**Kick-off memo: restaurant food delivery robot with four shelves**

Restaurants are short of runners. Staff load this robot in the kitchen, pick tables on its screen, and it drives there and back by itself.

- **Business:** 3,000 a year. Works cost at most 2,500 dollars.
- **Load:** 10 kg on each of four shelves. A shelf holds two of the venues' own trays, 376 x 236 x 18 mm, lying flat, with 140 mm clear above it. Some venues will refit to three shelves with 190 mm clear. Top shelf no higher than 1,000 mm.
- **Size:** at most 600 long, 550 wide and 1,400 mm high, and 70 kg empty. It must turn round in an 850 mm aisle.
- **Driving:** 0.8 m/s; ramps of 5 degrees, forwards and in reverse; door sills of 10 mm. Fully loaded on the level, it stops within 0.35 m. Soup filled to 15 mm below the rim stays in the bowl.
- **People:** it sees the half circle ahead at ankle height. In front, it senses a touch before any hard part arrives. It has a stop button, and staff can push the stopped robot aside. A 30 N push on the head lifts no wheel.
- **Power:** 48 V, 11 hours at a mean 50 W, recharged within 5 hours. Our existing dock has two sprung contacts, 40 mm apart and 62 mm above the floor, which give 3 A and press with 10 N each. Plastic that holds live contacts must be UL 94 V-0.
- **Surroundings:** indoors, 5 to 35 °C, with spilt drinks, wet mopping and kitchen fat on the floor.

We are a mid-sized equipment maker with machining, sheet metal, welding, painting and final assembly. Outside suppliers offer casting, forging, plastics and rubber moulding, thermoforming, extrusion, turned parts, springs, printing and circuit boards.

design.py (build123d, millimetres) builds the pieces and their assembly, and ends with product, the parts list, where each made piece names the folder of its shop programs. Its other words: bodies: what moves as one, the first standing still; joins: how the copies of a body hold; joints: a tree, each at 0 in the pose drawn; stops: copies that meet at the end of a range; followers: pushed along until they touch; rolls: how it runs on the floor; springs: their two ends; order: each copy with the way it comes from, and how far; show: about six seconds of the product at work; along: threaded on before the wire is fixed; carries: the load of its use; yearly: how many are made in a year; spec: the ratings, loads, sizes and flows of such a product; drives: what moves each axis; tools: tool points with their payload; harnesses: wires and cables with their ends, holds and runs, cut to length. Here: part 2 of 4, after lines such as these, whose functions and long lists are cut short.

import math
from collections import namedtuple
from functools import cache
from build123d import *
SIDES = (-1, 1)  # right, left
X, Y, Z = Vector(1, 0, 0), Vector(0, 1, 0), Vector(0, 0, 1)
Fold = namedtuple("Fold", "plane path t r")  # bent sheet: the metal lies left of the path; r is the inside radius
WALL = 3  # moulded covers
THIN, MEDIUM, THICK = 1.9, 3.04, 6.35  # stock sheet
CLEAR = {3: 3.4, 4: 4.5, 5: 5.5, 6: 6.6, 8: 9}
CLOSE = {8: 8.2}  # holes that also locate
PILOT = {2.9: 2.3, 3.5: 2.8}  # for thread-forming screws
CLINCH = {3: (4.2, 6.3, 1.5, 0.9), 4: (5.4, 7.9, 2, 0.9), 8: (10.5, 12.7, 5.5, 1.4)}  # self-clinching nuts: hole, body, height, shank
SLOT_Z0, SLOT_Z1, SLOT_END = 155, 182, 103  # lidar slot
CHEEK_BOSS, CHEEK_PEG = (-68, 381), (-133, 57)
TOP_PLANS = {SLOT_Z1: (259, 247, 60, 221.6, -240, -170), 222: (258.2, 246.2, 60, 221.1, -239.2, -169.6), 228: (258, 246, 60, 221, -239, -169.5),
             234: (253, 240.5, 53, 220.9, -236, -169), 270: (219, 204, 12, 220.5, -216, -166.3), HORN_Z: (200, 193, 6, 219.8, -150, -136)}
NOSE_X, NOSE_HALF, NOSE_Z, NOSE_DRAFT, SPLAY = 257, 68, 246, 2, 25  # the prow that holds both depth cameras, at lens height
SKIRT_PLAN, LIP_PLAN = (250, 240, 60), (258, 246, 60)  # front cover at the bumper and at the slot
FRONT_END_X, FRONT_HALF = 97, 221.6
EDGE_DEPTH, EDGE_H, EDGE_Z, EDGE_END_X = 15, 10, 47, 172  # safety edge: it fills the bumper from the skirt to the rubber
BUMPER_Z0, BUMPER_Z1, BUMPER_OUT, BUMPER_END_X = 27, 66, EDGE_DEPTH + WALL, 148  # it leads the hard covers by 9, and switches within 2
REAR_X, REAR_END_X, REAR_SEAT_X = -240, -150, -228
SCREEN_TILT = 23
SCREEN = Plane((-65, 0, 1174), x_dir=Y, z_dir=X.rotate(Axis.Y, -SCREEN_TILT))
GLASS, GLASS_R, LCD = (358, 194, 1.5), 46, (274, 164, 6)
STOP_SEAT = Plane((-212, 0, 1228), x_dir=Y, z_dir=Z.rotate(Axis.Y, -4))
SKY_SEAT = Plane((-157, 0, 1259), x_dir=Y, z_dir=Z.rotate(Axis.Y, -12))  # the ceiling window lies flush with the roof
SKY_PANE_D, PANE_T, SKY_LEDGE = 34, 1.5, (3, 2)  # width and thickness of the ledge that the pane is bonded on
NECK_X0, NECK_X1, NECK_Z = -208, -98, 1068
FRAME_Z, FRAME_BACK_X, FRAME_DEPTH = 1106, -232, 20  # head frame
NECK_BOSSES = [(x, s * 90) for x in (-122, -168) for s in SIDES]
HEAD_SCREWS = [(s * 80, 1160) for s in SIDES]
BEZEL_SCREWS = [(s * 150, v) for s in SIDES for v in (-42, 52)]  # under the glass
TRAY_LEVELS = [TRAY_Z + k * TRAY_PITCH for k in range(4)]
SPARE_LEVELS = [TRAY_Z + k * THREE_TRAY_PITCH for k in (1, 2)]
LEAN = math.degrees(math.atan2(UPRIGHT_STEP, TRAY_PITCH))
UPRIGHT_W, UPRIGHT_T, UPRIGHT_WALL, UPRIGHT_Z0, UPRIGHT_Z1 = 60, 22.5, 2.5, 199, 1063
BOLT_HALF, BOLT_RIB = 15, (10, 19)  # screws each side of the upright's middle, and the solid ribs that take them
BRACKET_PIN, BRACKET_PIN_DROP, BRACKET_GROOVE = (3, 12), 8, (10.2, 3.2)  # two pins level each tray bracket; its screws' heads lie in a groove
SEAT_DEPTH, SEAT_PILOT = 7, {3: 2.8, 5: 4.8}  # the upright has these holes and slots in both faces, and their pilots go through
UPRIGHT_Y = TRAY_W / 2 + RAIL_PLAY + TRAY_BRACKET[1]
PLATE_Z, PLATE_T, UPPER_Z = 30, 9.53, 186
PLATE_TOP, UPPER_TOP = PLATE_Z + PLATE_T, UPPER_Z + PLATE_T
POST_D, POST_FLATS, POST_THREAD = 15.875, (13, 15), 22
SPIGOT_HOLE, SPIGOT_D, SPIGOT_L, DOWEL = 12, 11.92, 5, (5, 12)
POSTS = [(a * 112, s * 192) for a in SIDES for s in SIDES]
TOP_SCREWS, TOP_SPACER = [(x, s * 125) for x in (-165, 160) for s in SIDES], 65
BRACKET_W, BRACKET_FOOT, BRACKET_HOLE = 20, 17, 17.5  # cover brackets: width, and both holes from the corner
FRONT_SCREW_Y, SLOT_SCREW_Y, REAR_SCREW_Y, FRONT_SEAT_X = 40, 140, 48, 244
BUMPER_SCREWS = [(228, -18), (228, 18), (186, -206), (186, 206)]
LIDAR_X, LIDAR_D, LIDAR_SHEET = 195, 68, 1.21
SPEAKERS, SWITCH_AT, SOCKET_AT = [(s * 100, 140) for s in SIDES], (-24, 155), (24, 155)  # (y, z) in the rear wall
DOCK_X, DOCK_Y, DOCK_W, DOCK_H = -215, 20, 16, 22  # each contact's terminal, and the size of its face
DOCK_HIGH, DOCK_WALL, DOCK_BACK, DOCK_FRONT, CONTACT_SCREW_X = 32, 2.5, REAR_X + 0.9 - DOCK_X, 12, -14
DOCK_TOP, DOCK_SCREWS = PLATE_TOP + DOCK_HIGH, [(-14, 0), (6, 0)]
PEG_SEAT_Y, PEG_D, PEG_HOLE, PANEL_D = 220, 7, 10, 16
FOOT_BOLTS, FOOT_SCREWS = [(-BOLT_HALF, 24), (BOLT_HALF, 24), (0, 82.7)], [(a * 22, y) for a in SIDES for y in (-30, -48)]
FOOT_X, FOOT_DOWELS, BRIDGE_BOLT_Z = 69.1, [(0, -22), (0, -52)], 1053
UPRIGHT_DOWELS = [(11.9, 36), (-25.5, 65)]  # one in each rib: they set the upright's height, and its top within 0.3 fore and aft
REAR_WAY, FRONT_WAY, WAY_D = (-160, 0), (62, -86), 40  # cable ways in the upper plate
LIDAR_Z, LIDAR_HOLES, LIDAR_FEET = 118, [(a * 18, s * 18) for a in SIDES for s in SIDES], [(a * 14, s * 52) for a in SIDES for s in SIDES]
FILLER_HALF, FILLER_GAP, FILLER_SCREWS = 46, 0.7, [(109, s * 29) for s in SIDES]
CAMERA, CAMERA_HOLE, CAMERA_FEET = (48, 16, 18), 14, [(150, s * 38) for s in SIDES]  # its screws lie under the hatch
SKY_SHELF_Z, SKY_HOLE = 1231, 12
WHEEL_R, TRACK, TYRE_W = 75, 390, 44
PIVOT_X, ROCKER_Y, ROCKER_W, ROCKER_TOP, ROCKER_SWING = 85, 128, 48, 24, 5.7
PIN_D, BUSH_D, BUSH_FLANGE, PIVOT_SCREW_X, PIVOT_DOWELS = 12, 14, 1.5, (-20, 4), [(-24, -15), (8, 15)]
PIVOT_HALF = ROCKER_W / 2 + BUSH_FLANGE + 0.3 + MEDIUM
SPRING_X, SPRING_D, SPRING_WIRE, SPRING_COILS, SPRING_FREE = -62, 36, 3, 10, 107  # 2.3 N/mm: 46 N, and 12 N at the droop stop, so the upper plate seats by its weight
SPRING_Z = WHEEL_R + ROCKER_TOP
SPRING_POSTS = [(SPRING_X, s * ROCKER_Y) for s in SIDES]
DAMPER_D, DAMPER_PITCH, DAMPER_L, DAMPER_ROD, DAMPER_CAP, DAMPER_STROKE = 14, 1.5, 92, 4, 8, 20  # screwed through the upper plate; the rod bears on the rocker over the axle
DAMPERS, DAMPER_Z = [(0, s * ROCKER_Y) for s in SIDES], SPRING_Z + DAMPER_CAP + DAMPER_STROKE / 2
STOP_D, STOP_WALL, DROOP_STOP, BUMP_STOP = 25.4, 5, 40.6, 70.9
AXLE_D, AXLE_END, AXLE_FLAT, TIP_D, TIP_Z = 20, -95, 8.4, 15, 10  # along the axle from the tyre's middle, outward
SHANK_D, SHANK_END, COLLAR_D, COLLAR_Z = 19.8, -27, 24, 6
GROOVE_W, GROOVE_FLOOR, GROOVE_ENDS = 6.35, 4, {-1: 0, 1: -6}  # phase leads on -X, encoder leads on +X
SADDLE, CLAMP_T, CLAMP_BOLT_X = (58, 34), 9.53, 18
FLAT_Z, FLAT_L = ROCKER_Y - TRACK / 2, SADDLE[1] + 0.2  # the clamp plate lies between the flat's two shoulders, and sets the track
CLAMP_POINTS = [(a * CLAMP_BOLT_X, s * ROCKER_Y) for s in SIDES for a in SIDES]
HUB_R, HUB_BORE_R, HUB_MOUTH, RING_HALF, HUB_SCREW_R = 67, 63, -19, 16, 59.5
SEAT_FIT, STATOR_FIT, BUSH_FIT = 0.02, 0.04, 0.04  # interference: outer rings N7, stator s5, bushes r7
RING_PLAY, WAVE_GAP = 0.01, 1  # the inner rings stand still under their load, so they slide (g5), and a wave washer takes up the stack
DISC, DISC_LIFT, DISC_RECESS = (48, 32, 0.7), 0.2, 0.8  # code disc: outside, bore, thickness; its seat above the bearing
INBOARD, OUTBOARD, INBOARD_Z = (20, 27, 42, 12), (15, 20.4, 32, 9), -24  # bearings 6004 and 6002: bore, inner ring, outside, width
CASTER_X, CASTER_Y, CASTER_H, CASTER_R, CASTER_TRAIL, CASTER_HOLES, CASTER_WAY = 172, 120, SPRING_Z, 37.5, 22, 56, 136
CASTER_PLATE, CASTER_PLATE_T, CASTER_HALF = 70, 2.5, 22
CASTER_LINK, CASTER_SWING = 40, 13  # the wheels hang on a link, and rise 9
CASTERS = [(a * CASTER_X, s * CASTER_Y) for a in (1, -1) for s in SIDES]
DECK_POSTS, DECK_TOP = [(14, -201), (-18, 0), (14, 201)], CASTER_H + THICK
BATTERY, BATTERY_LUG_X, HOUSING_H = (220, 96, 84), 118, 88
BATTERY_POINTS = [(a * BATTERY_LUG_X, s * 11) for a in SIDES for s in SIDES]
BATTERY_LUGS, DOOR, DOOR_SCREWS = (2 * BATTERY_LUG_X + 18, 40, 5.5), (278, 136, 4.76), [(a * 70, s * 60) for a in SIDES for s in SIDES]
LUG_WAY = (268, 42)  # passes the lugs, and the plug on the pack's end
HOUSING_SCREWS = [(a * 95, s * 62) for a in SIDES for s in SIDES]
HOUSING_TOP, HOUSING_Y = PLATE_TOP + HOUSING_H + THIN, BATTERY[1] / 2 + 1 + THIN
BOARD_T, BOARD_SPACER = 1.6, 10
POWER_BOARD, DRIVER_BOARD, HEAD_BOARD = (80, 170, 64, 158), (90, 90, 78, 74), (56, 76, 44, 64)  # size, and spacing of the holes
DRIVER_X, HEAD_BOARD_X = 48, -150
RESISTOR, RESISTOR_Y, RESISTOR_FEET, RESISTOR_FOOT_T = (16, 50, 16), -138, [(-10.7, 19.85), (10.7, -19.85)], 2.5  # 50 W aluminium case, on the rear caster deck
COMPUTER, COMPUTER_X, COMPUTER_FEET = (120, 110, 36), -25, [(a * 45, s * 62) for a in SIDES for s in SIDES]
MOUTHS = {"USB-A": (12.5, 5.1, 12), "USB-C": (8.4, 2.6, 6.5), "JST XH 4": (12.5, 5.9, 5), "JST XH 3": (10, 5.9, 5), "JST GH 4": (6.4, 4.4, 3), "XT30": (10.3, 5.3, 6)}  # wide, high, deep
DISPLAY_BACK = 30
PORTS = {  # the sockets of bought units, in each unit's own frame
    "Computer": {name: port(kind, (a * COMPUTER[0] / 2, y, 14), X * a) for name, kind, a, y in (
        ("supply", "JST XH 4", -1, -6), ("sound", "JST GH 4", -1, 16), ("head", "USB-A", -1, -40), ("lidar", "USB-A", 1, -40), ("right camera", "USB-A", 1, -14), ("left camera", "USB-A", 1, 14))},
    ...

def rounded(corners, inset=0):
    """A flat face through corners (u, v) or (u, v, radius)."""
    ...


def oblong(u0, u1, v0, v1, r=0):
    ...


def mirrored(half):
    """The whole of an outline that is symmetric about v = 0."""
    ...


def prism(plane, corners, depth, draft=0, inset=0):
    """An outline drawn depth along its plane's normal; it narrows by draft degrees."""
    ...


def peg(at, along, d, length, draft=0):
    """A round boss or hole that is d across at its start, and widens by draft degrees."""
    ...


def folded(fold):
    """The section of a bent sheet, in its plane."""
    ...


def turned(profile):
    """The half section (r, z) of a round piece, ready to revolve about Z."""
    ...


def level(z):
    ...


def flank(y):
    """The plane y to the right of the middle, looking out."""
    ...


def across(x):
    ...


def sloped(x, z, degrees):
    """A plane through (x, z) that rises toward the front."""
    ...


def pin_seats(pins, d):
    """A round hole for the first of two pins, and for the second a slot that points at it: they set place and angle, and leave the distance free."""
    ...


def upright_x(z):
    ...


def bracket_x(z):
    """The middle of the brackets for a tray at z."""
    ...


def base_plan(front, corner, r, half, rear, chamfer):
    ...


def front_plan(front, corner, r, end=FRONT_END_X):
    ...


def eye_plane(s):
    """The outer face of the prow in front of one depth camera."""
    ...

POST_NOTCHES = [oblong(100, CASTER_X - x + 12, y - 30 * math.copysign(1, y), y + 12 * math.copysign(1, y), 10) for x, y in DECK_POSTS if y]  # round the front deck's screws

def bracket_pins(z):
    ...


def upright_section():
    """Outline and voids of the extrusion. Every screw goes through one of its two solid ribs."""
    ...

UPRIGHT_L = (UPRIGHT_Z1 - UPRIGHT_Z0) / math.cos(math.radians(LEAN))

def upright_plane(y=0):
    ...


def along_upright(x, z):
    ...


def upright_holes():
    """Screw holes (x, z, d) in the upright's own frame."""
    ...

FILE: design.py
def upright_pins():
    """The pairs of pins (x, z) in the upright's own frame, by their diameter."""
    pairs = {BRACKET_PIN[0]: [bracket_pins(z) for z in sorted(TRAY_LEVELS + SPARE_LEVELS)], DOWEL[0]: [[(FOOT_X + x, UPPER_TOP + z) for x, z in UPRIGHT_DOWELS]]}
    return {d: [[along_upright(*at) for at in pins] for pins in pairs[d]] for d in pairs}


def make_upright():
    outline, voids = upright_section()
    with BuildPart() as upright:
        with BuildSketch(level(-20)):
            add(rounded(outline))
            add([rounded(void) for void in voids], mode=Mode.SUBTRACT)
        extrude(amount=UPRIGHT_L + 40)
        split(bisect_by=Plane((0, 0, 0), z_dir=Z.rotate(Axis.Y, LEAN)))
        split(bisect_by=Plane((0, 0, UPRIGHT_L), z_dir=Z.rotate(Axis.Y, LEAN)), keep=Keep.BOTTOM)
        add([peg((x, -UPRIGHT_T, z), Y, d, 2 * UPRIGHT_T) for x, z, d in upright_holes()], mode=Mode.SUBTRACT)
        for d, pairs in upright_pins().items():
            add([peg((x, -UPRIGHT_T, z), Y, SEAT_PILOT[d], 2 * UPRIGHT_T) for pins in pairs for x, z in pins], mode=Mode.SUBTRACT)
            with BuildSketch(flank(UPRIGHT_T / 2), flank(SEAT_DEPTH - UPRIGHT_T / 2)):
                add([pin_seats(pins, d) for pins in pairs])
            extrude(amount=-SEAT_DEPTH, mode=Mode.SUBTRACT)
    return upright.part


FOOT = Fold(Plane.YZ, [(-60, 0), (0, 0), (0, 94)], THICK, 6.5)


def make_pillar_foot():
    with BuildPart() as foot:
        extrude(folded(FOOT), 32, both=True)
        fillet(foot.edges().filter_by(Axis.Y).group_by(Axis.Z)[-1] + foot.edges().filter_by(Axis.Z).group_by(Axis.Y)[0], 6)
        with Locations(Plane.XZ), Locations(FOOT_BOLTS):
            Hole(6 / 2)
        with Locations(Plane.XZ), Locations([(a * x, z) for a in SIDES for x, z in UPRIGHT_DOWELS]):  # a pair for each hand
            Hole(DOWEL[0] / 2)
        with Locations(FOOT_SCREWS):
            Hole(CLEAR[6] / 2)
        extrude(pin_seats(FOOT_DOWELS, DOWEL[0]), THICK, Z, mode=Mode.SUBTRACT)
    return foot.part


BRIDGE_HALF, BRIDGE_X = UPRIGHT_Y - MEDIUM, upright_x(BRIDGE_BOLT_Z)
BRIDGE = Fold(Plane.YZ, [(-BRIDGE_HALF, -24), (-BRIDGE_HALF, 0), (BRIDGE_HALF, 0), (BRIDGE_HALF, -24)], MEDIUM, 4)


def make_head_bridge():
    rear, front = NECK_X0 + 4 - BRIDGE_X, NECK_X1 - 4 - BRIDGE_X
    with BuildPart() as bridge:
        extrude(folded(BRIDGE), 70, both=True)
        add(prism(level(-30), mirrored([(front, 186, 4), (28, 198, 4), (28, 220), (-28, 220), (-28, 198, 4), (rear, 186, 4)]), 40), mode=Mode.INTERSECT)
        with Locations(Plane.XZ), Locations([(a * BOLT_HALF, BRIDGE_BOLT_Z - NECK_Z) for a in SIDES]):
            Hole(CLEAR[5] / 2)
        with Locations([(x - BRIDGE_X, y) for x, y in NECK_BOSSES]):
            Hole(CLEAR[4] / 2)
    return bridge.part


FRAME_FACE = SCREEN.offset(-FRAME_DEPTH)


def frame_x(z):
    return FRAME_FACE.origin.X - (z - FRAME_FACE.origin.Z) * math.tan(math.radians(SCREEN_TILT))


HEAD_FRAME = Fold(Plane.XZ, [(FRAME_BACK_X, 1170), (FRAME_BACK_X, FRAME_Z), (frame_x(FRAME_Z), FRAME_Z), (frame_x(SKY_SHELF_Z), SKY_SHELF_Z), (-175, SKY_SHELF_Z)], THIN, 2)


def make_head_frame():
    with BuildPart() as frame:
        extrude(folded(HEAD_FRAME), 105, both=True)
        add(prism(FRAME_FACE, oblong(-160, 160, -54, 62, 5), -THIN))  # wings for the bezel
        add([prism(SCREEN, oblong(s * 22, s * 110, 62, 120), -120) for s in SIDES], mode=Mode.SUBTRACT)  # leaves the camera's shelf
        add(prism(FRAME_FACE, oblong(-88, 88, -42, 42, 6), -THIN), mode=Mode.SUBTRACT)
        add([peg(FRAME_FACE.from_local_coords(at), -SCREEN.z_dir, CLINCH[4][0], THIN) for at in BEZEL_SCREWS], mode=Mode.SUBTRACT)
        add([peg((FRAME_BACK_X, y, z), X, CLINCH[4][0], THIN) for y, z in HEAD_SCREWS], mode=Mode.SUBTRACT)
        add([peg((SKY_SEAT.origin.X, s * SKY_HOLE, SKY_SHELF_Z), -Z, CLEAR[3], THIN) for s in SIDES], mode=Mode.SUBTRACT)
        with BuildSketch(level(FRAME_Z)):
            with Locations(NECK_BOSSES):
                Circle(CLINCH[4][0] / 2)
            with Locations((HEAD_BOARD_X, 0)), GridLocations(*HEAD_BOARD[2:], 2, 2):
                Circle(CLINCH[3][0] / 2)
        extrude(amount=THIN, mode=Mode.SUBTRACT)
    return frame.part


# ---------------------------------------------------------------- chassis

DECK_POINTS = [(a * (CASTER_X - x), y) for a in SIDES for x, y in DECK_POSTS]
DOCK_POINTS = [(DOCK_X + x, y) for x, y in DOCK_SCREWS]
LIDAR_POINTS = [(LIDAR_X + x, y) for x, y in LIDAR_FEET]
PIVOT_DOWEL_POINTS = [(PIVOT_X + x, s * ROCKER_Y + y) for s in SIDES for x, y in PIVOT_DOWELS]
PIVOT_POINTS = [(PIVOT_X + x, s * ROCKER_Y) for s in SIDES for x in PIVOT_SCREW_X]
WELL_FEET = [(a * 94, -23) for a in SIDES]
WELL_POINTS = [(x, s * (TRACK / 2 + y)) for s in SIDES for x, y in WELL_FEET]
# A bracket's frame has its origin in the outer corner, Z away from the plate and X toward the cover.
COVER_BRACKETS = [Plane((x, s * y, z), x_dir=out, z_dir=up) for x, y, z, out, up in (
    (FRONT_SEAT_X, FRONT_SCREW_Y, PLATE_TOP, X, Z), (REAR_SEAT_X, REAR_SCREW_Y, PLATE_TOP, -X, Z),
    (FRONT_END_X, SLOT_SCREW_Y, UPPER_Z, X, -Z), (REAR_SEAT_X, REAR_SCREW_Y, UPPER_Z, -X, -Z)) for s in SIDES]
PEG_BRACKETS = [Plane((CHEEK_PEG[0], s * PEG_SEAT_Y, PLATE_TOP), x_dir=Y * s, z_dir=Z) for s in SIDES]


def bracket_feet(planes):
    return [tuple(plane.from_local_coords((-BRACKET_FOOT, 0)))[:2] for plane in planes]


def make_bottom_plate():
    front, corner, r = SKIRT_PLAN
    holes = {4: WELL_POINTS + HOUSING_SCREWS + BUMPER_SCREWS + DOCK_POINTS,
             5: bracket_feet(COVER_BRACKETS[:4] + PEG_BRACKETS) + DOOR_SCREWS, 6: PIVOT_POINTS, SPIGOT_HOLE: POSTS + SPRING_POSTS + DECK_POINTS, 18: CLAMP_POINTS, CASTER_WAY: CASTERS}
    with BuildPart() as plate:
        with BuildSketch():
            add(rounded(mirrored([(front, 0, 1000), (corner, 220, r), (80, 220, 4), (80, 167, 6), (-80, 167, 6), (-80, 217, 4), (-168, 217, 10), (-190, 195, 4),
                                  (-190, CASTER_Y, 0), (REAR_X + 4, CASTER_Y, 0)])))
            for d, points in (*holes.items(), (DOWEL[0], PIVOT_DOWEL_POINTS)):
                with Locations(points):
                    Circle(d / 2, mode=Mode.SUBTRACT)
            with Locations([(x + math.copysign(CASTER_WAY / 2, x), y) for x, y in CASTERS]):  # the casters' ways open to the edge
                Rectangle(60, 84, mode=Mode.SUBTRACT)
            for long, wide in ((BATTERY[0] + 2, BATTERY[1] + 2), LUG_WAY):  # the battery drops out on its door
                RectangleRounded(long, wide, 5, mode=Mode.SUBTRACT)
        extrude(amount=PLATE_T)
    return plate.part


FOOT_POINTS = [(FOOT_X + x, s * (UPRIGHT_Y + y)) for s in SIDES for x, y in FOOT_SCREWS]
FOOT_DOWEL_POINTS = [(FOOT_X + x, s * (UPRIGHT_Y + y)) for s in SIDES for x, y in FOOT_DOWELS]
COMPUTER_POINTS = [(COMPUTER_X + x, y) for x, y in COMPUTER_FEET]


def make_upper_plate():
    holes = {4: TOP_SCREWS + CAMERA_FEET + COMPUTER_POINTS, 5: bracket_feet(COVER_BRACKETS[4:]), 6: FOOT_POINTS, CLEAR[4]: FILLER_SCREWS,
             SPIGOT_HOLE: POSTS + SPRING_POSTS, DAMPER_D: DAMPERS, WAY_D: [REAR_WAY, FRONT_WAY]}
    with BuildPart() as plate:
        with BuildSketch():
            add(rounded(base_plan(*TOP_PLANS[SLOT_Z1]), WALL + 1.5))
            for d, points in (*holes.items(), (DOWEL[0], FOOT_DOWEL_POINTS)):
                with Locations(points):
                    Circle(d / 2, mode=Mode.SUBTRACT)
            RectangleRounded(2 * DRIVER_X + DRIVER_BOARD[0] + 8, DRIVER_BOARD[1] + 10, 6, mode=Mode.SUBTRACT)  # the driver boards lift out here
        extrude(amount=PLATE_T)
    return plate.part


POST_L, DECK_POST_L = UPPER_Z - PLATE_TOP, CASTER_H - PLATE_TOP


def post_end():
    """Half section (r, z) from the tip of a spigot down to the bar; the shoulder is z = 0."""
    return [(SPIGOT_D / 2 - 0.8, SPIGOT_L), (SPIGOT_D / 2, SPIGOT_L - 0.8), (SPIGOT_D / 2, 0), (POST_D / 2, 0)]


def post(length):
    """A spigot and an M8 thread at each end, and spanner flats in the middle."""
    with BuildPart() as part:
        revolve(turned([(0, -SPIGOT_L), *[(r, -z) for r, z in post_end()], *[(r, length + z) for r, z in post_end()[::-1]], (0, length + SPIGOT_L)]))
        with Locations(level(length + SPIGOT_L), Plane.YX.offset(SPIGOT_L)):
            CounterBoreHole(6.8 / 2, 8 / 2, POST_THREAD, POST_THREAD + 4)
        with Locations(level(length / 2)), GridLocations(0, POST_FLATS[0] + POST_D, 1, 2):
            Box(POST_D, POST_D, POST_FLATS[1], mode=Mode.SUBTRACT)
    return part.part


def make_chassis_post():
    return post(POST_L)


def make_deck_post():
    return post(DECK_POST_L)


def make_caster_deck():
    """The rear one also carries the power board and the brake resistor, the front one the lidar."""
    with BuildPart() as deck:
        with BuildSketch():
            add(rounded(mirrored([(40, 165, 8), (27, 214, 10), (1, 214, 10), (-44, 148, 8)])))
            with Locations(DECK_POSTS):
                Circle(SPIGOT_HOLE / 2, mode=Mode.SUBTRACT)
            with GridLocations(0, 2 * CASTER_Y, 1, 2), GridLocations(CASTER_HOLES, CASTER_HOLES, 2, 2):
                Circle(6 / 2, mode=Mode.SUBTRACT)
            with GridLocations(*POWER_BOARD[2:], 2, 2):
                Circle(3 / 2, mode=Mode.SUBTRACT)
            with Locations((0, RESISTOR_Y)), Locations(RESISTOR_FEET):
                Circle(3 / 2, mode=Mode.SUBTRACT)
            with Locations([(CASTER_X - x, y) for x, y in LIDAR_POINTS]):
                Circle(4 / 2, mode=Mode.SUBTRACT)
        extrude(amount=THICK)
    return deck.part


def tube(outside, wall, length):
    with BuildPart() as part:
        with BuildSketch():
            Circle(outside / 2)
            Circle(outside / 2 - wall, mode=Mode.SUBTRACT)
        extrude(amount=length)
    return part.part


BRACKET = Fold(Plane.XZ, [(-26, 0), (0, 0), (0, 27)], THIN, 2)


def angle_bracket(hole):
    with BuildPart() as bracket:
        extrude(folded(BRACKET), BRACKET_W / 2, both=True)
        with Locations((-BRACKET_FOOT, 0)):
            Hole(CLEAR[5] / 2)
        with Locations(Plane.YZ), Locations((0, BRACKET_HOLE)):
            Hole(hole / 2)
    return bracket.part


def make_cover_bracket():
    return angle_bracket(CLINCH[4][0])


def make_peg_bracket():
    return angle_bracket(PEG_HOLE)


def hat(half, high, foot, t=THIN):
    return Fold(Plane.YZ, [(-foot, 0), (-half, 0), (-half, high), (half, high), (half, 0), (foot, 0)], t, 2)


HOUSING, LIDAR_MOUNT = hat(HOUSING_Y - THIN, HOUSING_H, 70), hat(38, LIDAR_Z - DECK_TOP - LIDAR_SHEET, 59, LIDAR_SHEET)


def make_battery_housing():
    with BuildPart() as housing:
        extrude(folded(HOUSING), BATTERY[0] / 2 - 4, both=True)
        with Locations(HOUSING_SCREWS):
            Hole(CLEAR[4] / 2)
        with GridLocations(2 * DRIVER_X, 0, 2, 1), GridLocations(*DRIVER_BOARD[2:], 2, 2):
            Hole(CLINCH[3][0] / 2)
    return housing.part


def make_battery_door():
    with BuildPart() as door:
        with BuildSketch():
            RectangleRounded(*DOOR[:2], 12)
        extrude(amount=-DOOR[2])
        with Locations(DOOR_SCREWS):
            Hole(CLEAR[5] / 2)
        with Locations(BATTERY_POINTS):
            Hole(4 / 2)
    return door.part


def make_lidar_mount():
    with BuildPart() as mount:
        extrude(folded(LIDAR_MOUNT), 22.5, both=True)
        with Locations(LIDAR_FEET):
            Hole(CLEAR[4] / 2)
        with Locations(LIDAR_HOLES):
            Hole(CLEAR[3] / 2)
    return mount.part


FILLER_X0, FILLER_X1, FILLER_Z = FRONT_END_X - FILLER_GAP, LIDAR_X + FILLER_HALF, SLOT_Z0 + 0.5 - WALL - FILLER_GAP
FILLER = Fold(Plane.XZ, [(FILLER_X1, FILLER_Z - (FILLER_X1 - FILLER_X0) * math.tan(math.radians(0.6))), (FILLER_X0, FILLER_Z), (FILLER_X0, UPPER_Z - THIN), (118, UPPER_Z - THIN)], THIN, 2)


def make_slot_filler():
    """Hangs from the upper plate, rings the lidar, and laps under the front cover's deck and behind its back wall. It drains forward."""
    with BuildPart() as filler:
        extrude(folded(FILLER), FILLER_HALF, both=True)
        add([prism(level(UPPER_Z), oblong(90, 120, s * (LIDAR_D / 2 + 2.8), s * 50), -4.5) for s in SIDES], mode=Mode.SUBTRACT)
        add(peg((LIDAR_X, 0, FILLER_Z - 4), sloped(FRONT_END_X, FILLER_Z, -0.6).z_dir, LIDAR_D + 1.5, 5), mode=Mode.SUBTRACT)
        add([peg((x, y, UPPER_Z), -Z, CLINCH[4][0], THIN) for x, y in FILLER_SCREWS], mode=Mode.SUBTRACT)
    return filler.part


CAMERA_Z, CAMERA_HEEL_X = NOSE_Z - CAMERA[1] / 2, CAMERA_FEET[0][0] - 10
CAMERA_BRACKET = Fold(Plane.XZ, [(CAMERA_HEEL_X, 0), (185, 0), (185, CAMERA_Z - THIN - UPPER_TOP), (245, CAMERA_Z - THIN - UPPER_TOP)], THIN, 2)


def camera_plane(s):
    """The face of a depth camera; its Y is up."""
    at = eye_plane(s).offset(-WALL - PANE_T - 1.5).origin
    return Plane((at.X, at.Y, NOSE_Z), x_dir=eye_plane(s).x_dir, z_dir=X.rotate(Axis.Z, s * SPLAY))


CAMERA_POINTS = [tuple(camera_plane(s).from_local_coords((a * CAMERA_HOLE, 0, -CAMERA[2] / 2)))[:2] for s in SIDES for a in SIDES]


def make_camera_bracket():
    with BuildPart() as bracket:
        extrude(folded(CAMERA_BRACKET), 60, both=True)
        add(prism(level(0), mirrored([(243, 8, 4), (223, 52, 4), (CAMERA_HEEL_X, 52, 4)]), 60), mode=Mode.INTERSECT)
        with Locations(CAMERA_FEET):
            Hole(CLEAR[4] / 2)
        with Locations(CAMERA_POINTS):
            Hole(CLEAR[3] / 2)
    return bracket.part


def make_bumper_rail():
    plan = front_plan(*SKIRT_PLAN, end=80)
    with BuildPart() as rail:
        with BuildSketch():
            add(rounded(plan, -6))
            add([rounded(plan, 32), *[rounded(notch) for notch in POST_NOTCHES]], mode=Mode.SUBTRACT)
            with Locations(CASTERS[:2]):
                Circle(CASTER_WAY / 2, mode=Mode.SUBTRACT)
            with Locations(BUMPER_SCREWS):
                Circle(CLEAR[4] / 2, mode=Mode.SUBTRACT)
            split(bisect_by=across(BUMPER_END_X + 4))
        extrude(amount=THIN)
    return rail.part


DOCK_CONTACT = Fold(Plane.XZ, [(DOCK_BACK, THIN - DOCK_H), (DOCK_BACK, 0), (9, 0)], THIN, 2)


def make_dock_contact():
    """The ring terminal is screwed to a nut clinched in the brass, so no plastic lies in that joint; another screw holds the contact on its block."""
    with BuildPart() as contact:
        extrude(folded(DOCK_CONTACT), DOCK_W / 2, both=True)
        Hole(CLINCH[4][0] / 2)
        with Locations((CONTACT_SCREW_X, 0)):
            Hole(4 / 2)
    return contact.part


def dock_towers(w=0):
    """One under each contact; its rear wall backs the contact's face and takes the dock's push."""
    half = DOCK_W / 2 + 0.5
    return [prism(level(-DOCK_HIGH), oblong(DOCK_BACK - 0.1, DOCK_FRONT, s * DOCK_Y - half, s * DOCK_Y + half), DOCK_HIGH - w, 0.6, w) for s in SIDES]


def dock_pilots():
    return [peg((CONTACT_SCREW_X, s * DOCK_Y, 0), -Z, PILOT[3.5] + 0.1, 12, -0.6) for s in SIDES]


def make_dock_block():
    with BuildPart() as block:
        add(dock_towers())
        fillet(block.edges().filter_by(Axis.Y).group_by(Axis.Z)[-1], DOCK_WALL)
        add(prism(level(-DOCK_HIGH), oblong(DOCK_BACK + 4, DOCK_FRONT - 0.5, -DOCK_Y, DOCK_Y), WALL, 1))
        add(dock_towers(DOCK_WALL), mode=Mode.SUBTRACT)
        add([peg((CONTACT_SCREW_X, s * DOCK_Y, -1), -Z, 7.5, 13, -0.6) for s in SIDES])
        add(dock_pilots(), mode=Mode.SUBTRACT)
        with GridLocations(0, 2 * DOCK_Y, 1, 2):  # the nuts lie in these, and keep the contacts from turning
            Hole(CLINCH[4][1] / 2 + 0.2)
        with Locations(DOCK_SCREWS):
            Hole(CLEAR[4] / 2)
    return block.part


# ---------------------------------------------------------------- suspension

ROCKER = Fold(Plane.YZ, [(ROCKER_W / 2, -18), (ROCKER_W / 2, ROCKER_TOP), (-ROCKER_W / 2, ROCKER_TOP), (-ROCKER_W / 2, -18)], MEDIUM, 3)
PIVOT_BRACKET = Fold(Plane.YZ, [(-PIVOT_HALF, 14), (-PIVOT_HALF, PLATE_TOP - WHEEL_R), (PIVOT_HALF, PLATE_TOP - WHEEL_R), (PIVOT_HALF, 14)], MEDIUM, 3)

def make_rocker():
    tail = SPRING_X - PIVOT_X - 22
    with BuildPart() as rocker:
        extrude(folded(ROCKER), 200, both=True)
        add(prism(flank(-30), [(15, -18, 10), (15, 30), (tail, 30), (tail, -4, 5), (-PIVOT_X - 50, -4, 10), (-PIVOT_X - 28, -18, 10)], 60), mode=Mode.INTERSECT)
        with Locations(Plane.XZ):
            Hole(BUSH_D / 2)
        with BuildSketch(Plane.XZ), Locations((-PIVOT_X, 0)):  # these hold the axle square
            SlotOverall(AXLE_D + 1.5, AXLE_D, rotation=90)
        extrude(amount=ROCKER_W, both=True, mode=Mode.SUBTRACT)
        with BuildSketch(), Locations((SPRING_X - PIVOT_X, 0)):
            SlotOverall(24, 18)
        extrude(amount=ROCKER_TOP, mode=Mode.SUBTRACT)
        with Locations([(a * CLAMP_BOLT_X - PIVOT_X, 0) for a in SIDES]):
            Hole(CLINCH[8][0] / 2)
    return rocker.part


def make_pivot_bracket():
    with BuildPart() as bracket:
        extrude(Pos(X=-31) * folded(PIVOT_BRACKET), 46, X)
        fillet(bracket.edges().filter_by(Axis.Y).group_by(Axis.Z)[-1], 12)
        with Locations(Plane.XZ):
            Hole(PIN_D / 2)
        with Locations([(x, 0) for x in PIVOT_SCREW_X]):
            Hole(CLEAR[6] / 2)
        extrude(level(PLATE_TOP - WHEEL_R) * pin_seats(PIVOT_DOWELS, DOWEL[0]), MEDIUM, Z, mode=Mode.SUBTRACT)
    return bracket.part


PIN_R, PIN_GROOVE_Z, PIN_GROOVE_W, PIN_GROOVE_D, PIN_HEAD = PIN_D / 2 - 0.02, 2 * PIVOT_HALF + 0.3, 1.3, 10, 3
PIN_L = PIN_GROOVE_Z + 4


def make_pivot_pin():
    groove = [(PIN_R, PIN_GROOVE_Z), (PIN_GROOVE_D / 2, PIN_GROOVE_Z), (PIN_GROOVE_D / 2, PIN_GROOVE_Z + PIN_GROOVE_W), (PIN_R, PIN_GROOVE_Z + PIN_GROOVE_W)]
    with BuildPart() as part:
        revolve(turned([(0, -PIN_HEAD), (POST_D / 2, -PIN_HEAD), (POST_D / 2, 0), (PIN_R, 0), *groove, (PIN_R, PIN_L - 0.8), (PIN_R - 0.8, PIN_L), (0, PIN_L)]))
    return part.part


SADDLE_TOP = ROCKER_TOP - MEDIUM


def saddle_section():
    with BuildSketch() as section:
        add(rounded(oblong(-SADDLE[0] / 2, SADDLE[0] / 2, 1 - AXLE_FLAT, SADDLE_TOP, 1)))
        with Locations((0, -10)):
            SlotCenterToCenter(20, SHANK_D + 0.04, rotation=90, mode=Mode.SUBTRACT)
    return section.face()


def make_axle_saddle():
    with BuildPart() as saddle:
        extrude(saddle_section(), SADDLE[1] / 2, both=True)
        with Locations(Plane.XZ), GridLocations(2 * CLAMP_BOLT_X, 0, 2, 1):
            Hole(CLOSE[8] / 2)
    return saddle.part


def make_clamp_plate():
    with BuildPart() as plate:
        with BuildSketch():
            RectangleRounded(SADDLE[0] + 2, SADDLE[1], 4)
        extrude(amount=-CLAMP_T)
        with GridLocations(2 * CLAMP_BOLT_X, 0, 2, 1):
            Hole(CLOSE[8] / 2)
    return plate.part


def make_spring():
    return tube(SPRING_D, SPRING_WIRE, UPPER_Z - SPRING_Z)


def make_droop_stop():
    return tube(STOP_D, STOP_WALL, DROOP_STOP)


def make_bump_stop():
    return tube(STOP_D, STOP_WALL, BUMP_STOP)


WELL_H, WELL_WALL = 128, 2.5


def well_body(w=0):
    arch = prism(flank(-40), [(-86.5, -10), (86.5, -10), (84, WELL_H, 80), (-84, WELL_H, 80)], 80, inset=w)
    return arch & prism(across(-100), [(-32.2, -10), (30.2, -10), (27.5, 140), (-29.5, 140)], 200, inset=w)


def well_slot():
    return prism(flank(24), [(-14, -5), (14, -5), (12.5, 59, 11), (-12.5, 59, 11)], 12)


def make_wheel_well():
    with BuildPart() as well:
        add(well_body())
        split(bisect_by=Plane.XY)
        add(prism(level(0), oblong(-102, 102, -31, -15, 4), WELL_WALL, 2))
        add([well_body(WELL_WALL), well_slot()], mode=Mode.SUBTRACT)
        with Locations(WELL_FEET):
            Hole(CLEAR[4] / 2)
    return well.part


# ---------------------------------------------------------------- hub motor; Z runs outward along the axle

AXLE_TIP = TIP_Z + OUTBOARD[3]
RING_SEAT, STATOR_SEAT, TIP_SEAT = AXLE_D - RING_PLAY, AXLE_D + STATOR_FIT, TIP_D - RING_PLAY
AXLE_INBOARD = [(SHANK_D / 2 - 1, AXLE_END), (SHANK_D / 2, AXLE_END + 1), (SHANK_D / 2, SHANK_END), (RING_SEAT / 2, SHANK_END + 1), (RING_SEAT / 2, -COLLAR_Z - 1),
                (STATOR_SEAT / 2, -COLLAR_Z), (STATOR_SEAT / 2, COLLAR_Z), (COLLAR_D / 2, COLLAR_Z)]
AXLE_OUTBOARD = [(TIP_D / 2 - 0.6, AXLE_TIP), (TIP_SEAT / 2, AXLE_TIP - 0.6), (TIP_SEAT / 2, TIP_Z - WAVE_GAP), (COLLAR_D / 2, TIP_Z - WAVE_GAP)]


def make_axle():
    with BuildPart() as axle:
        revolve(turned([(0, AXLE_END), *AXLE_INBOARD, *AXLE_OUTBOARD[::-1], (0, AXLE_TIP)]))
        for a, end in GROOVE_ENDS.items():  # cable grooves, which also clock the stator and the encoder
            with BuildSketch(across(a * GROOVE_FLOOR)):
                SlotCenterPoint((0, AXLE_END), (0, end), GROOVE_W)
            extrude(amount=a * AXLE_D, mode=Mode.SUBTRACT)
        add(prism(flank(AXLE_FLAT), oblong(-10, 10, FLAT_Z - FLAT_L / 2, FLAT_Z + FLAT_L / 2), 5), mode=Mode.SUBTRACT)
    return axle.part


HUB_OUTSIDE = [(0, 23), (20, 23), (24, 22), (HUB_R - 0.7, 22, 2), (HUB_R, HUB_MOUTH)]
HUB_WEB = [(61.2, 18.5, 1), (21, 18.5, 1.5)]
KEY_Z, KEY_W, KEY_R = -16, 6, 65.8  # a groove in the rim that the tyre's rubber fills


def make_hub():
    seat = (OUTBOARD[2] - SEAT_FIT) / 2
    with BuildPart() as hub:
        revolve(turned([*HUB_OUTSIDE, (HUB_BORE_R + 0.5, HUB_MOUTH), (HUB_BORE_R, HUB_MOUTH + 0.5), (HUB_BORE_R, RING_HALF), (61.5, RING_HALF), *HUB_WEB,
                        (20.4, TIP_Z), (seat + 0.5, TIP_Z), (seat, TIP_Z + 0.5), (seat, AXLE_TIP), (13.5, AXLE_TIP), (13, AXLE_TIP + 1), (0, AXLE_TIP + 1)]))
        revolve(turned(oblong(KEY_R, HUB_R + 1, KEY_Z, KEY_Z + KEY_W)), mode=Mode.SUBTRACT)
    return hub.part


COVER_FACE, COVER_BOSS = -TYRE_W / 2, INBOARD_Z + INBOARD[3]
COVER_OUTSIDE = [(16.8, INBOARD_Z - 2), (25.2, INBOARD_Z - 2, 1), (25.6, COVER_FACE, 1), (HUB_R - 0.2, COVER_FACE)]
DISC_Z, DISC_SEAT = COVER_BOSS + DISC_LIFT, DISC[0] + 0.04  # a recess, turned with the bearing seat, centres the code disc
COVER_WEB = [(55.2, HUB_MOUTH, 1), (26.5, HUB_MOUTH, 1.5), (26, DISC_Z + DISC_RECESS)]


def make_hub_cover():
    seat, spigot = (INBOARD[2] - SEAT_FIT) / 2, HUB_BORE_R - 0.02
    with BuildPart() as cover:
        revolve(turned([*COVER_OUTSIDE, (HUB_R, HUB_MOUTH), (spigot, HUB_MOUTH), (spigot, -RING_HALF - 0.5), (spigot - 0.5, -RING_HALF), (55.5, -RING_HALF), *COVER_WEB,
                        (DISC_SEAT / 2, DISC_Z + DISC_RECESS), (DISC_SEAT / 2, DISC_Z), (seat + 0.5, DISC_Z), (seat, DISC_Z - 0.5), (seat, INBOARD_Z), (17, INBOARD_Z)]))
        with PolarLocations(HUB_SCREW_R, 6):
            Hole(CLEAR[3] / 2)
    return cover.part


def tyre_ring():
    """The tread, a lip over the hub's outer edge, and a skirt that clears the hub cover."""
    half, lip, skirt = TYRE_W / 2, HUB_R - 1.3, HUB_R + 0.4
    return Solid.revolve(turned([(lip, HUB_MOUTH), (skirt, HUB_MOUTH), (skirt + 0.1, -half), (WHEEL_R - 0.8, -half, 4), (WHEEL_R, -8), (WHEEL_R, 8), (WHEEL_R - 0.8, half, 4), (lip, half)]), 360, Axis.Z)


def make_tyre():
    """Vulcanised onto the primed hub."""
    hub = make_hub()
    with BuildPart() as tyre:
        add(tyre_ring())
        add(hub, mode=Mode.SUBTRACT)
    return tyre.part


def keyed_boot(a, z0, z1, reach):
    """A potted lead exit that lies in one of the axle's grooves."""
    return prism(level(z0), oblong(a * (GROOVE_FLOOR + 0.2), a * reach, 0.05 - GROOVE_W / 2, GROOVE_W / 2 - 0.05), z1 - z0)


def make_stator():
    with BuildPart() as stator:
        revolve(turned([(10, COVER_BOSS), (13, COVER_BOSS), (13, -6), (16, -6), (16, -2), (30, -2), (30, -10), (35, -10), (35, 10), (30, 10), (30, 2), (16, 2), (16, 6),
                        (10.6, 6), (10, 5.4)]))  # its steel hub is the inboard bearing's shoulder
        add(prism(level(COVER_BOSS), oblong(0, 14, -GROOVE_W / 2, GROOVE_W / 2), -6 - COVER_BOSS), mode=Mode.SUBTRACT)
        with BuildSketch():
            Circle(52.5)
            Circle(50, mode=Mode.SUBTRACT)
            with PolarLocations(51, 18, 10):
                Rectangle(6, 2.5, mode=Mode.SUBTRACT)
            with PolarLocations(42.5, 18):
                Rectangle(17, 6)
        extrude(amount=10, both=True)
        with PolarLocations(42.5, 18):
            Box(12, 11.5, 27)  # coils
        with PolarLocations(51.6, 3, -50, 180), Locations((0, 0, 10)):
            Box(1.6, 4, 10)  # Hall sensors between the tooth tips, 0.8 from the magnets and 120 electrical degrees apart
        with BuildSketch(level(14)):
            Circle(52.5)
            Circle(23, mode=Mode.SUBTRACT)
        extrude(amount=1.2)  # their board
        with Locations((26, 0, 4)):
            Box(2.5, 12, 20)  # its header, which passes their signals and the thermistor's to the encoder head's lead
        add(keyed_boot(-1, -6, -1, 11))
    return stator.part


def make_magnet_ring():
    with BuildPart() as magnets:
        with BuildSketch():
            Circle(HUB_BORE_R - 0.03)
            Circle(56, mode=Mode.SUBTRACT)
        extrude(amount=RING_HALF, both=True)
        chamfer(magnets.edges().filter_by(GeomType.CIRCLE).group_by(SortBy.RADIUS)[-1], 0.6)
        with PolarLocations(54.8, 20):
            Box(3.2, 14, 21)
        with Locations(level(-RING_HALF)), PolarLocations(HUB_SCREW_R, 6):
            Hole(3 / 2, 9)
    return magnets.part


def make_encoder_head():
    with BuildPart() as head:
        revolve(turned([(13.03, -7.6), (28.5, -7.6), (28.5, -6), (13.03, -6)]))
        with Locations((20.5, 0, -8.7)):
            Box(6, 10, 2.2)
        add(keyed_boot(1, COVER_BOSS, -6, 14.5))
    return head.part


def make_encoder_disc():
    return tube(DISC[0], (DISC[0] - DISC[1]) / 2, DISC[2])


def make_wave_washer():
    wave = Fold(Plane.XZ, [(4.4 * k, 0.87 if k % 2 else -0.17) for k in range(-3, 4)], 0.3, 2.3)
    with BuildPart() as washer:
        extrude(folded(wave), 11, both=True)
        with BuildSketch():
            Circle(OUTBOARD[1] / 2)
            Circle(TIP_D / 2 + 0.2, mode=Mode.SUBTRACT)
        extrude(amount=2, both=True, mode=Mode.INTERSECT)
    return washer.part


def bearing_ring(bore, outside, width):
    with BuildPart() as part:
        add(tube(outside, (outside - bore) / 2, width))
        chamfer(part.edges().filter_by(GeomType.CIRCLE), 0.3)
    return part.part


def inner_ring(size):
    return bearing_ring(size[0], size[1], size[3])


def outer_ring(size):
    return bearing_ring(size[1] + 0.5, size[2], size[3])


# ---------------------------------------------------------------- bought units

RACE_Z, CROWN_Z, LINK_X, LINK_HALF = CASTER_H - 7, CASTER_H - 13.5, CASTER_LINK - CASTER_TRAIL, 7
BUFFER_X, BUFFER_Z, BUFFER = -14, CASTER_R + LINK_HALF, (24, 8, 32)  # the caster's polyurethane spring, as fitted


def make_caster_plate():
    with BuildPart() as plate:
        with BuildSketch(level(CASTER_H)):
            RectangleRounded(CASTER_PLATE, CASTER_PLATE, 6)
            with GridLocations(CASTER_HOLES, CASTER_HOLES, 2, 2):
                Circle(6.3 / 2, mode=Mode.SUBTRACT)
        extrude(amount=-CASTER_PLATE_T)
        add([peg((0, 0, RACE_Z), Z, 44, 5), peg((0, 0, RACE_Z - 5), Z, 12, 6)])  # ball race and king pin
    return plate.part


def make_caster_fork():
    roof, toe = BUFFER_Z + BUFFER[2], CASTER_R - LINK_HALF
    with BuildPart() as fork:
        add(peg((0, 0, CROWN_Z), Z, 54, RACE_Z - CROWN_Z - 0.05))
        add(prism(flank(-5), [(26, CROWN_Z), (-26.5, CROWN_Z), (-26.5, roof), (5, roof, 4), (LINK_X - 8, toe, 6), (LINK_X + 15, toe, 6)], 10))
        add(prism(flank(-2.6), [(0, 20), (40, 20), (40, BUFFER_Z), (LINK_X + 4, BUFFER_Z), (LINK_X + 4, BUFFER_Z + 5), (0, BUFFER_Z + 5)], 5.2), mode=Mode.SUBTRACT)  # its step stops the link's nose
        add(peg((LINK_X, -5, CASTER_R), Y, 6, 10))
    return fork.part


def make_caster_link():
    tail, low = -CASTER_TRAIL - 8, CASTER_R - LINK_HALF
    with BuildPart() as link:
        add([prism(flank(-5), oblong(tail, 2, low, BUFFER_Z, 3), 10), prism(flank(-2.5), oblong(-4, LINK_X + 13, low, BUFFER_Z, 2), 5)])
        add([peg((x, -5, CASTER_R), Y, d, 10) for x, d in ((-CASTER_TRAIL, 8.1), (LINK_X, 6.1))], mode=Mode.SUBTRACT)
    return link.part


def make_caster_spring():
    with BuildPart() as spring:
        with BuildSketch():
            RectangleRounded(*BUFFER[:2], 3)
        extrude(amount=BUFFER[2])
    return spring.part


def make_caster_wheels():
    with BuildPart() as wheels:
        revolve(turned(mirrored([(4, 5.3), (9, 5.3), (9, 6.5), (CASTER_R, 6.5, 2), (CASTER_R, CASTER_HALF, 3), (30, CASTER_HALF), (29, 18), (9, 18), (8, CASTER_HALF), (0, CASTER_HALF)])))
    return wheels.part


def make_damper():
    with BuildPart() as damper:
        revolve(turned([(0, 0), (DAMPER_D / 2 - 1, 0), (DAMPER_D / 2, 1), (DAMPER_D / 2, DAMPER_L - 1), (DAMPER_D / 2 - 1, DAMPER_L), (0, DAMPER_L)]))
        Hole(DAMPER_ROD / 2 + 0.02, 2 * DAMPER_STROKE + 2)
        with Locations((0, 0, DAMPER_L)):
            Box(DAMPER_D, 1.6, 4, mode=Mode.SUBTRACT)  # driver slot
    return damper.part


def make_damper_rod():
    top = DAMPER_CAP + 2 * DAMPER_STROKE
    with BuildPart() as rod:
        revolve(turned([(0, 0), (6, 0, 5), (6, DAMPER_CAP), (DAMPER_ROD / 2, DAMPER_CAP), (DAMPER_ROD / 2, top), (0, top)]))
    return rod.part


def make_brake_resistor():
    wide, long, high = RESISTOR
    with BuildPart() as resistor:
        Box(*RESISTOR, align=(Align.CENTER, Align.CENTER, Align.MIN))
        with Locations(level(high)), GridLocations(4, 0, 3, 1):
            Box(2, long, 3, mode=Mode.SUBTRACT)  # fins
        with Locations(level(high / 2)), GridLocations(wide, 0, 2, 1):
            Box(2, long, high - 2 * RESISTOR_FOOT_T, mode=Mode.SUBTRACT)
        with BuildSketch(), Locations(RESISTOR_FEET):
            RectangleRounded(8, 10, 1)
            Circle(3.2 / 2, mode=Mode.SUBTRACT)
        extrude(amount=RESISTOR_FOOT_T)
    return resistor.part


def make_pivot_bush():
    with BuildPart() as bush:
        revolve(turned([(PIN_D / 2, -5.5), ((BUSH_D + BUSH_FIT) / 2, -5.5), ((BUSH_D + BUSH_FIT) / 2, 0), (10, 0), (10, BUSH_FLANGE), (PIN_D / 2, BUSH_FLANGE)]))
    return bush.part


def make_pin_clip():
    with BuildPart() as clip:
        with BuildSketch():
            Circle(10)
            Circle(PIN_GROOVE_D / 2, mode=Mode.SUBTRACT)
            Rectangle(12, 8.6, align=(Align.MIN, Align.CENTER), mode=Mode.SUBTRACT)
        extrude(amount=1.2)
    return clip.part


def make_battery():
    with BuildPart() as pack:
        with BuildSketch():
            RectangleRounded(*BATTERY[:2], 6)
        extrude(amount=BATTERY[2])
        fillet(pack.edges().group_by(Axis.Z)[-1], 3)
        with BuildSketch():
            RectangleRounded(*BATTERY_LUGS[:2], 5)
            with Locations(BATTERY_POINTS):
                Circle(CLEAR[4] / 2, mode=Mode.SUBTRACT)
        extrude(amount=BATTERY_LUGS[2])
        add(mouths("Battery"), mode=Mode.SUBTRACT)
    return pack.part


def mouths(unit):
    return [plane * Solid.make_box(w, h, deep, Plane((-w / 2, -h / 2, -deep))) for kind, plane in PORTS[unit].values() for w, h, deep in [MOUTHS[kind]]]


def make_computer():
    with BuildPart() as computer:
        with BuildSketch():
            RectangleRounded(*COMPUTER[:2], 4)
        extrude(amount=COMPUTER[2])
        with Locations(level(COMPUTER[2])), GridLocations(0, 8, 1, 12):
            Box(COMPUTER[0], 5, 14, mode=Mode.SUBTRACT)  # fins
        with BuildSketch():
            RectangleRounded(106, 138, 4)
            with Locations(COMPUTER_FEET):
                Circle(CLEAR[4] / 2, mode=Mode.SUBTRACT)
        extrude(amount=2)
        add(peg((0, COMPUTER[1] / 2, 20), Y, 6.35, 6))  # SMA socket
        add(mouths("Computer"), mode=Mode.SUBTRACT)
    return computer.part


def make_aerial():
    with BuildPart() as aerial:
        revolve(turned([(0, 7), (3.175, 7), (3.175, 0), (5, 0), (5, 16), (3.8, 75, 3), (0, 75)]))
    return aerial.part


def make_lidar():
    with BuildPart() as lidar:
        revolve(turned([(0, 0), (LIDAR_D / 2, 0), (LIDAR_D / 2, 39, 2), (30, 39), (28, 62, 4), (0, 62)]))
        with Locations((-LIDAR_D / 2 + 3, 0, 14)):
            Box(8, 20, 14)  # socket
        with Locations(LIDAR_HOLES):
            Hole(3 / 2, 8)
        add(mouths("Lidar"), mode=Mode.SUBTRACT)
    return lidar.part


def make_depth_camera():
    with BuildPart() as camera:
        with BuildSketch():
            RectangleRounded(*CAMERA[:2], 5)
        extrude(amount=-CAMERA[2])
        with GridLocations(14, 0, 3, 1):
            Cylinder(4, 1.6)  # two lenses and the projector
        add([peg((a * CAMERA_HOLE, -CAMERA[1] / 2, -CAMERA[2] / 2), Y, 3, 6) for a in SIDES] + mouths("Depth camera"), mode=Mode.SUBTRACT)
    return camera.part


def make_ceiling_camera():
    with BuildPart() as camera:
        with BuildSketch():
            RectangleRounded(34, 36, 4)
        extrude(amount=15)
        add(peg((0, 0, 15), Z, 14, 9))
        with Locations(level(15)), PolarLocations(11.5, 8):
            Cylinder(1.8, 6)  # infrared lamps
        with GridLocations(0, 2 * SKY_HOLE, 1, 2):
            Hole(3 / 2, 6)
        add(mouths("Ceiling camera"), mode=Mode.SUBTRACT)
    return camera.part


def make_display():  # the touch sensor and the cover glass are bonded to its face
    with BuildPart() as display:
        with BuildSketch(level(-GLASS[2])):
            RectangleRounded(*LCD[:2], 2)
        extrude(amount=-LCD[2])
        with BuildSketch(level(-DISPLAY_BACK)):
            RectangleRounded(168, 76, 5)  # its own computer
        extrude(amount=DISPLAY_BACK - LCD[2])
        add(mouths("Display"), mode=Mode.SUBTRACT)
    return display.part


def panel_part(outside, depth):
    """A part for a 16 mm panel hole: its outline above the panel, and how deep it reaches behind."""
    with BuildPart() as part:
        revolve(turned([(0, -depth), (7, -depth), (7, -12), (PANEL_D / 2, -12), (PANEL_D / 2, 0), *outside]))
    return part.part


def make_stop_button():
    return panel_part([(11, 0), (11, 7), (7, 7), (7, 11), (15, 11), (15, 19, 4), (0, 21)], 28)


def make_power_switch():
    return panel_part([(9.5, 0), (9, 2), (6.5, 2), (6.5, 1.2), (0, 1.2)], 24)


def make_charge_socket():
    return panel_part([(9.5, 0), (9.5, 1.5), (8, 1.5), (8, 7), (6.3, 7), (6.3, -2), (0, -2)], 16)


def hex_nut(d, flats, high):
    with BuildPart() as nut:
        with BuildSketch():
            RegularPolygon(flats / 2, 6, major_radius=False)
            Circle(d / 2, mode=Mode.SUBTRACT)
        extrude(amount=high)
    return nut.part


def make_panel_nut():
    return hex_nut(PANEL_D, 19, -3)


def make_speaker():
    with BuildPart() as speaker:
        revolve(turned([(0, 5), (9, 6), (22, 1), (22, 0), (25, 0), (25, 3), (14, 10), (14, 17), (0, 17)]))
    return speaker.part


def front_band(plan, inset, width, high, end):
    """A strip that follows the front of the base, back to x = end."""
    with BuildPart() as band:
        with BuildSketch():
            add(rounded(front_plan(*plan, end=80), inset))
            add(rounded(front_plan(*plan, end=80), inset + width), mode=Mode.SUBTRACT)
            split(bisect_by=across(end))
        extrude(amount=high)
    return band.part


LIGHT_END_X = 124


def make_light_strip():
    return front_band(LIP_PLAN, 5, 10, 2.5, LIGHT_END_X)


def make_switch_strip():
    with BuildPart() as strip:
        add(front_band(SKIRT_PLAN, -10.05, 10, EDGE_H, EDGE_END_X))
        with Locations((0, 0, 3)):
            add(front_band(SKIRT_PLAN, -EDGE_DEPTH, 6, EDGE_H - 6, EDGE_END_X))  # the rib that the bumper presses
    return strip.part


def grommet(hole, bore, sheet, lip):
    with BuildPart() as part:
        revolve(turned([(bore / 2, -lip, 1), (hole / 2 + lip, -lip), (hole / 2 + lip, 0), (hole / 2, 0), (hole / 2, sheet), (hole / 2 + lip, sheet),
                        (hole / 2 + lip, sheet + lip), (bore / 2, sheet + lip, 1)]))
    return part.part


def make_tie_mount():
    with BuildPart() as mount:
        Box(19, 19, 1.5, align=(Align.CENTER, Align.CENTER, Align.MIN))
        Box(9, 5, 5, align=(Align.CENTER, Align.CENTER, Align.MIN))
        with Locations((0, 0, 2.5)):
            Box(5, 5, 2, mode=Mode.SUBTRACT)
    return mount.part


def hex_spacer(d, flats, length, stud):
    with BuildPart() as spacer:
        with BuildSketch():
            RegularPolygon(flats / 2, 6, major_radius=False)
        extrude(amount=length)
        add(peg((0, 0, 0), -Z, d, stud))
        add(peg((0, 0, length), -Z, d, 2 * d + 1), mode=Mode.SUBTRACT)
    return spacer.part


def pin(d, length):
    with BuildPart() as part:
        revolve(turned([(0, 0), (0.4 * d, 0), (d / 2, d / 10), (d / 2, length - d / 10), (0.4 * d, length), (0, length)]))
    return part.part


def clinch_nut(d):
    hole, body, high, shank = CLINCH[d]
    with BuildPart() as nut:
        revolve(turned([(d / 2, -shank), (hole / 2, -shank), (hole / 2, 0), (body / 2, 0), (body / 2, high), (d / 2, high)]))
    return nut.part


HEADS = {("ISO7380", 3): (5.7, 1.65, 2), ("ISO7380", 4): (7.6, 2.2, 2.5), ("ISO7380", 5): (9.5, 2.75, 3), ("ISO7380", 6): (10.5, 3.3, 4), ("ISO7380", 8): (14, 4.4, 5),
         ("ISO7380-2", 8): (17.8, 4.4, 5), ("ISO7045", 4): (8, 3.1, 2.8), ("TAPPING", 3.5): (6.6, 2.9, 2.4), ("ISO7050", 2.9): (5.5, 0, 2)}  # across, high, recess


@cache
def screw(standard, d, length):
    across_head, high, recess = HEADS[standard, d]
    point = [(0.1 * d, -length), (d / 2, 0.8 * d - length)] if d in PILOT else [(0.38 * d, -length), (d / 2, 0.12 * d - length)]
    head = [(d / 2, 0), (across_head / 2, 0), (across_head / 2, high / 6), (across_head * 0.4, high * 0.65), (across_head * 0.25, high)]
    with BuildPart() as part:
        revolve(turned([(0, -length), *point, *(head if high else [(d / 2, (d - across_head) / 2), (across_head / 2, 0)]), (0, high)]))
        with BuildSketch(level(high)):
            RegularPolygon(recess / 2, 6, major_radius=False)
        extrude(amount=-recess / 2, mode=Mode.SUBTRACT)
    return part.part


def make_terminal_screw():
    shank = screw("ISO7045", 4, 8)
    with BuildPart() as part:
        revolve(turned([(1.5, 0.3), (4, 0), (4.5, 0), (4.5, 0.8), (1.5, 1.2)]))  # captive conical spring washer
        add(Pos(Z=1) * shank)
    return part.part


def bare_board(size):
    with BuildPart() as board:
        with BuildSketch():
            RectangleRounded(*size[:2], 3)
            with GridLocations(*size[2:], 2, 2):
                Circle(3.2 / 2, mode=Mode.SUBTRACT)
        extrude(amount=BOARD_T)
    return board.part


def make_power_board():
    return bare_board(POWER_BOARD)


def make_driver_board():
    return bare_board(DRIVER_BOARD)


def make_head_board():
    return bare_board(HEAD_BOARD)


# ---------------------------------------------------------------- where everything sits

def aim(at, way):
    return Plane(Vector(at), z_dir=way).location


def from_above(points, z):
    return [Pos(x, y, z) for x, y in points]


def from_below(points, z):
    return [aim((x, y, z), -Z) for x, y in points]


def from_outside(points, y):
    return [aim((x, s * y, z), Y * s) for s in SIDES for x, z in points]


def from_inside(points, y):
    return [aim((x, s * y, z), Y * -s) for s in SIDES for x, z in points]


def on_uprights(levels):
    return [Pos(bracket_x(z), s * UPRIGHT_Y, z) * Rot(Z=90 + 90 * s) for z in levels for s in SIDES]


def corners(along, wide):
    return [(a * along / 2, s * wide / 2) for a in SIDES for s in SIDES]


MOTORS = [Plane((0, s * TRACK / 2, WHEEL_R), x_dir=X * -s, z_dir=Y * s).location for s in SIDES]
PIVOTS = [Pos(PIVOT_X, s * ROCKER_Y, WHEEL_R) for s in SIDES]
PINS = [aim((PIVOT_X, s * (ROCKER_Y - PIVOT_HALF), WHEEL_R), Y * s) for s in SIDES]
DRIVERS = [Rot(Z=90 - 90 * s) * Pos(DRIVER_X, 0, HOUSING_TOP + BOARD_SPACER) for s in SIDES]
POWER_AT, HEAD_BOARD_AT = Pos(-CASTER_X, 0, DECK_TOP + BOARD_SPACER), Pos(HEAD_BOARD_X, 0, FRAME_Z + THIN + BOARD_SPACER)
BOARD_HOLES = [at * Pos(x, y) for at, size in ((DRIVERS[0], DRIVER_BOARD), (DRIVERS[1], DRIVER_BOARD), (POWER_AT, POWER_BOARD), (HEAD_BOARD_AT, HEAD_BOARD)) for x, y in corners(*size[2:])]
RESISTOR_AT, CONTACTS = Pos(-CASTER_X, RESISTOR_Y, DECK_TOP), [Pos(DOCK_X, s * DOCK_Y, DOCK_TOP) for s in SIDES]
PANEL_SEATS = [aim((REAR_X, *SWITCH_AT), -X), aim((REAR_X, *SOCKET_AT), -X), STOP_SEAT.location]
UP_PILLAR, BEHIND_PILLAR = upright_plane().z_dir, -upright_plane().x_dir
PILLAR_TIE_Z = range(290, 1011, 144)
SIDE_NAMES = {-1: "right", 1: "left"}
TIE_MOUNTS = {  # by name: what it is stuck to, and its frame, whose X runs along the cable
    "lidar": ("Battery housing-1", Plane((96, -HOUSING_Y, 116), x_dir=-X, z_dir=-Y)),
    **{f"{SIDE_NAMES[s]} {name}": ("Battery housing-1", Plane((s * x, s * HOUSING_Y, 114), x_dir=Z, z_dir=Y * s)) for s in SIDES for name, x in (("motor", 82), ("encoder", 42))},
    **{f"{SIDE_NAMES[s]} {name}": ("Upper plate-1", Plane((x, s * y, UPPER_Z), x_dir=-X, z_dir=-Z)) for s in SIDES for name, x, y in (("front", 10, 100), ("rear", -100, 80), ("driver", -108, -12))},
    **{f"{SIDE_NAMES[s]} {name}": ("Upper plate-1", Plane((x, s * y, UPPER_TOP), x_dir=way, z_dir=Z)) for s in SIDES for name, x, y, way in (("foot", -55, 150, (1, s, 0)), ("camera", 110, 14, -X))},
    **{f"{SIDE_NAMES[s]} {z}": (f"Upright-{k}", Plane(Vector(upright_x(z), s * (UPRIGHT_Y + UPRIGHT_T / 2), z) + BEHIND_PILLAR * (UPRIGHT_W / 2), x_dir=UP_PILLAR, z_dir=BEHIND_PILLAR))
       for k, s in enumerate(SIDES, 1) for z in PILLAR_TIE_Z},
    **{f"{SIDE_NAMES[s]} head": ("Head frame-1", Plane((-195, s * 78, FRAME_Z + THIN), x_dir=Y * -s, z_dir=Z)) for s in SIDES},
    "bumper": ("Bottom plate-1", Plane((150, 30, PLATE_TOP), x_dir=(-1, 0.4, 0), z_dir=Z)),
}

NUTS = {  # thread, and each nut's sheet and place
    "Cover nut": (4, [(f"Cover bracket-{k}", plane.location * aim((-THIN, 0, BRACKET_HOLE), -X)) for k, plane in enumerate(COVER_BRACKETS, 1)]
                  + [("Head frame-1", at) for at in from_above(NECK_BOSSES, FRAME_Z + THIN) + [aim((FRAME_BACK_X + THIN, y, z), X) for y, z in HEAD_SCREWS]
                     + [FRAME_FACE.location * at for at in from_below(BEZEL_SCREWS, -THIN)]]
                  + [("Slot filler-1", at) for at in from_below(FILLER_SCREWS, UPPER_Z - THIN)]),
    "Board nut": (3, [(host, at * aim((0, 0, -BOARD_SPACER - THIN), -Z)) for host, holes in (("Battery housing-1", BOARD_HOLES[:8]), ("Head frame-1", BOARD_HOLES[12:])) for at in holes]),
    "Rocker nut": (8, [(f"Rocker-{1 + k // 2}", at) for k, at in enumerate(from_above(CLAMP_POINTS, SPRING_Z))]),
    "Terminal nut": (4, [(f"Dock contact-{k}", at * aim((0, 0, 0), -Z)) for k, at in enumerate(CONTACTS, 1)]),
}

SCREWS = {  # every machine screw that goes into metal has a locking patch
    "Hub screw": ("ISO7380", 3, 12, [at * Rot(Z=60 * k) * aim((HUB_SCREW_R, 0, COVER_FACE), -Z) for at in MOTORS for k in range(6)]),
    "Clamp bolt": ("ISO7380", 8, 50, from_below(CLAMP_POINTS, WHEEL_R - AXLE_FLAT - CLAMP_T)),
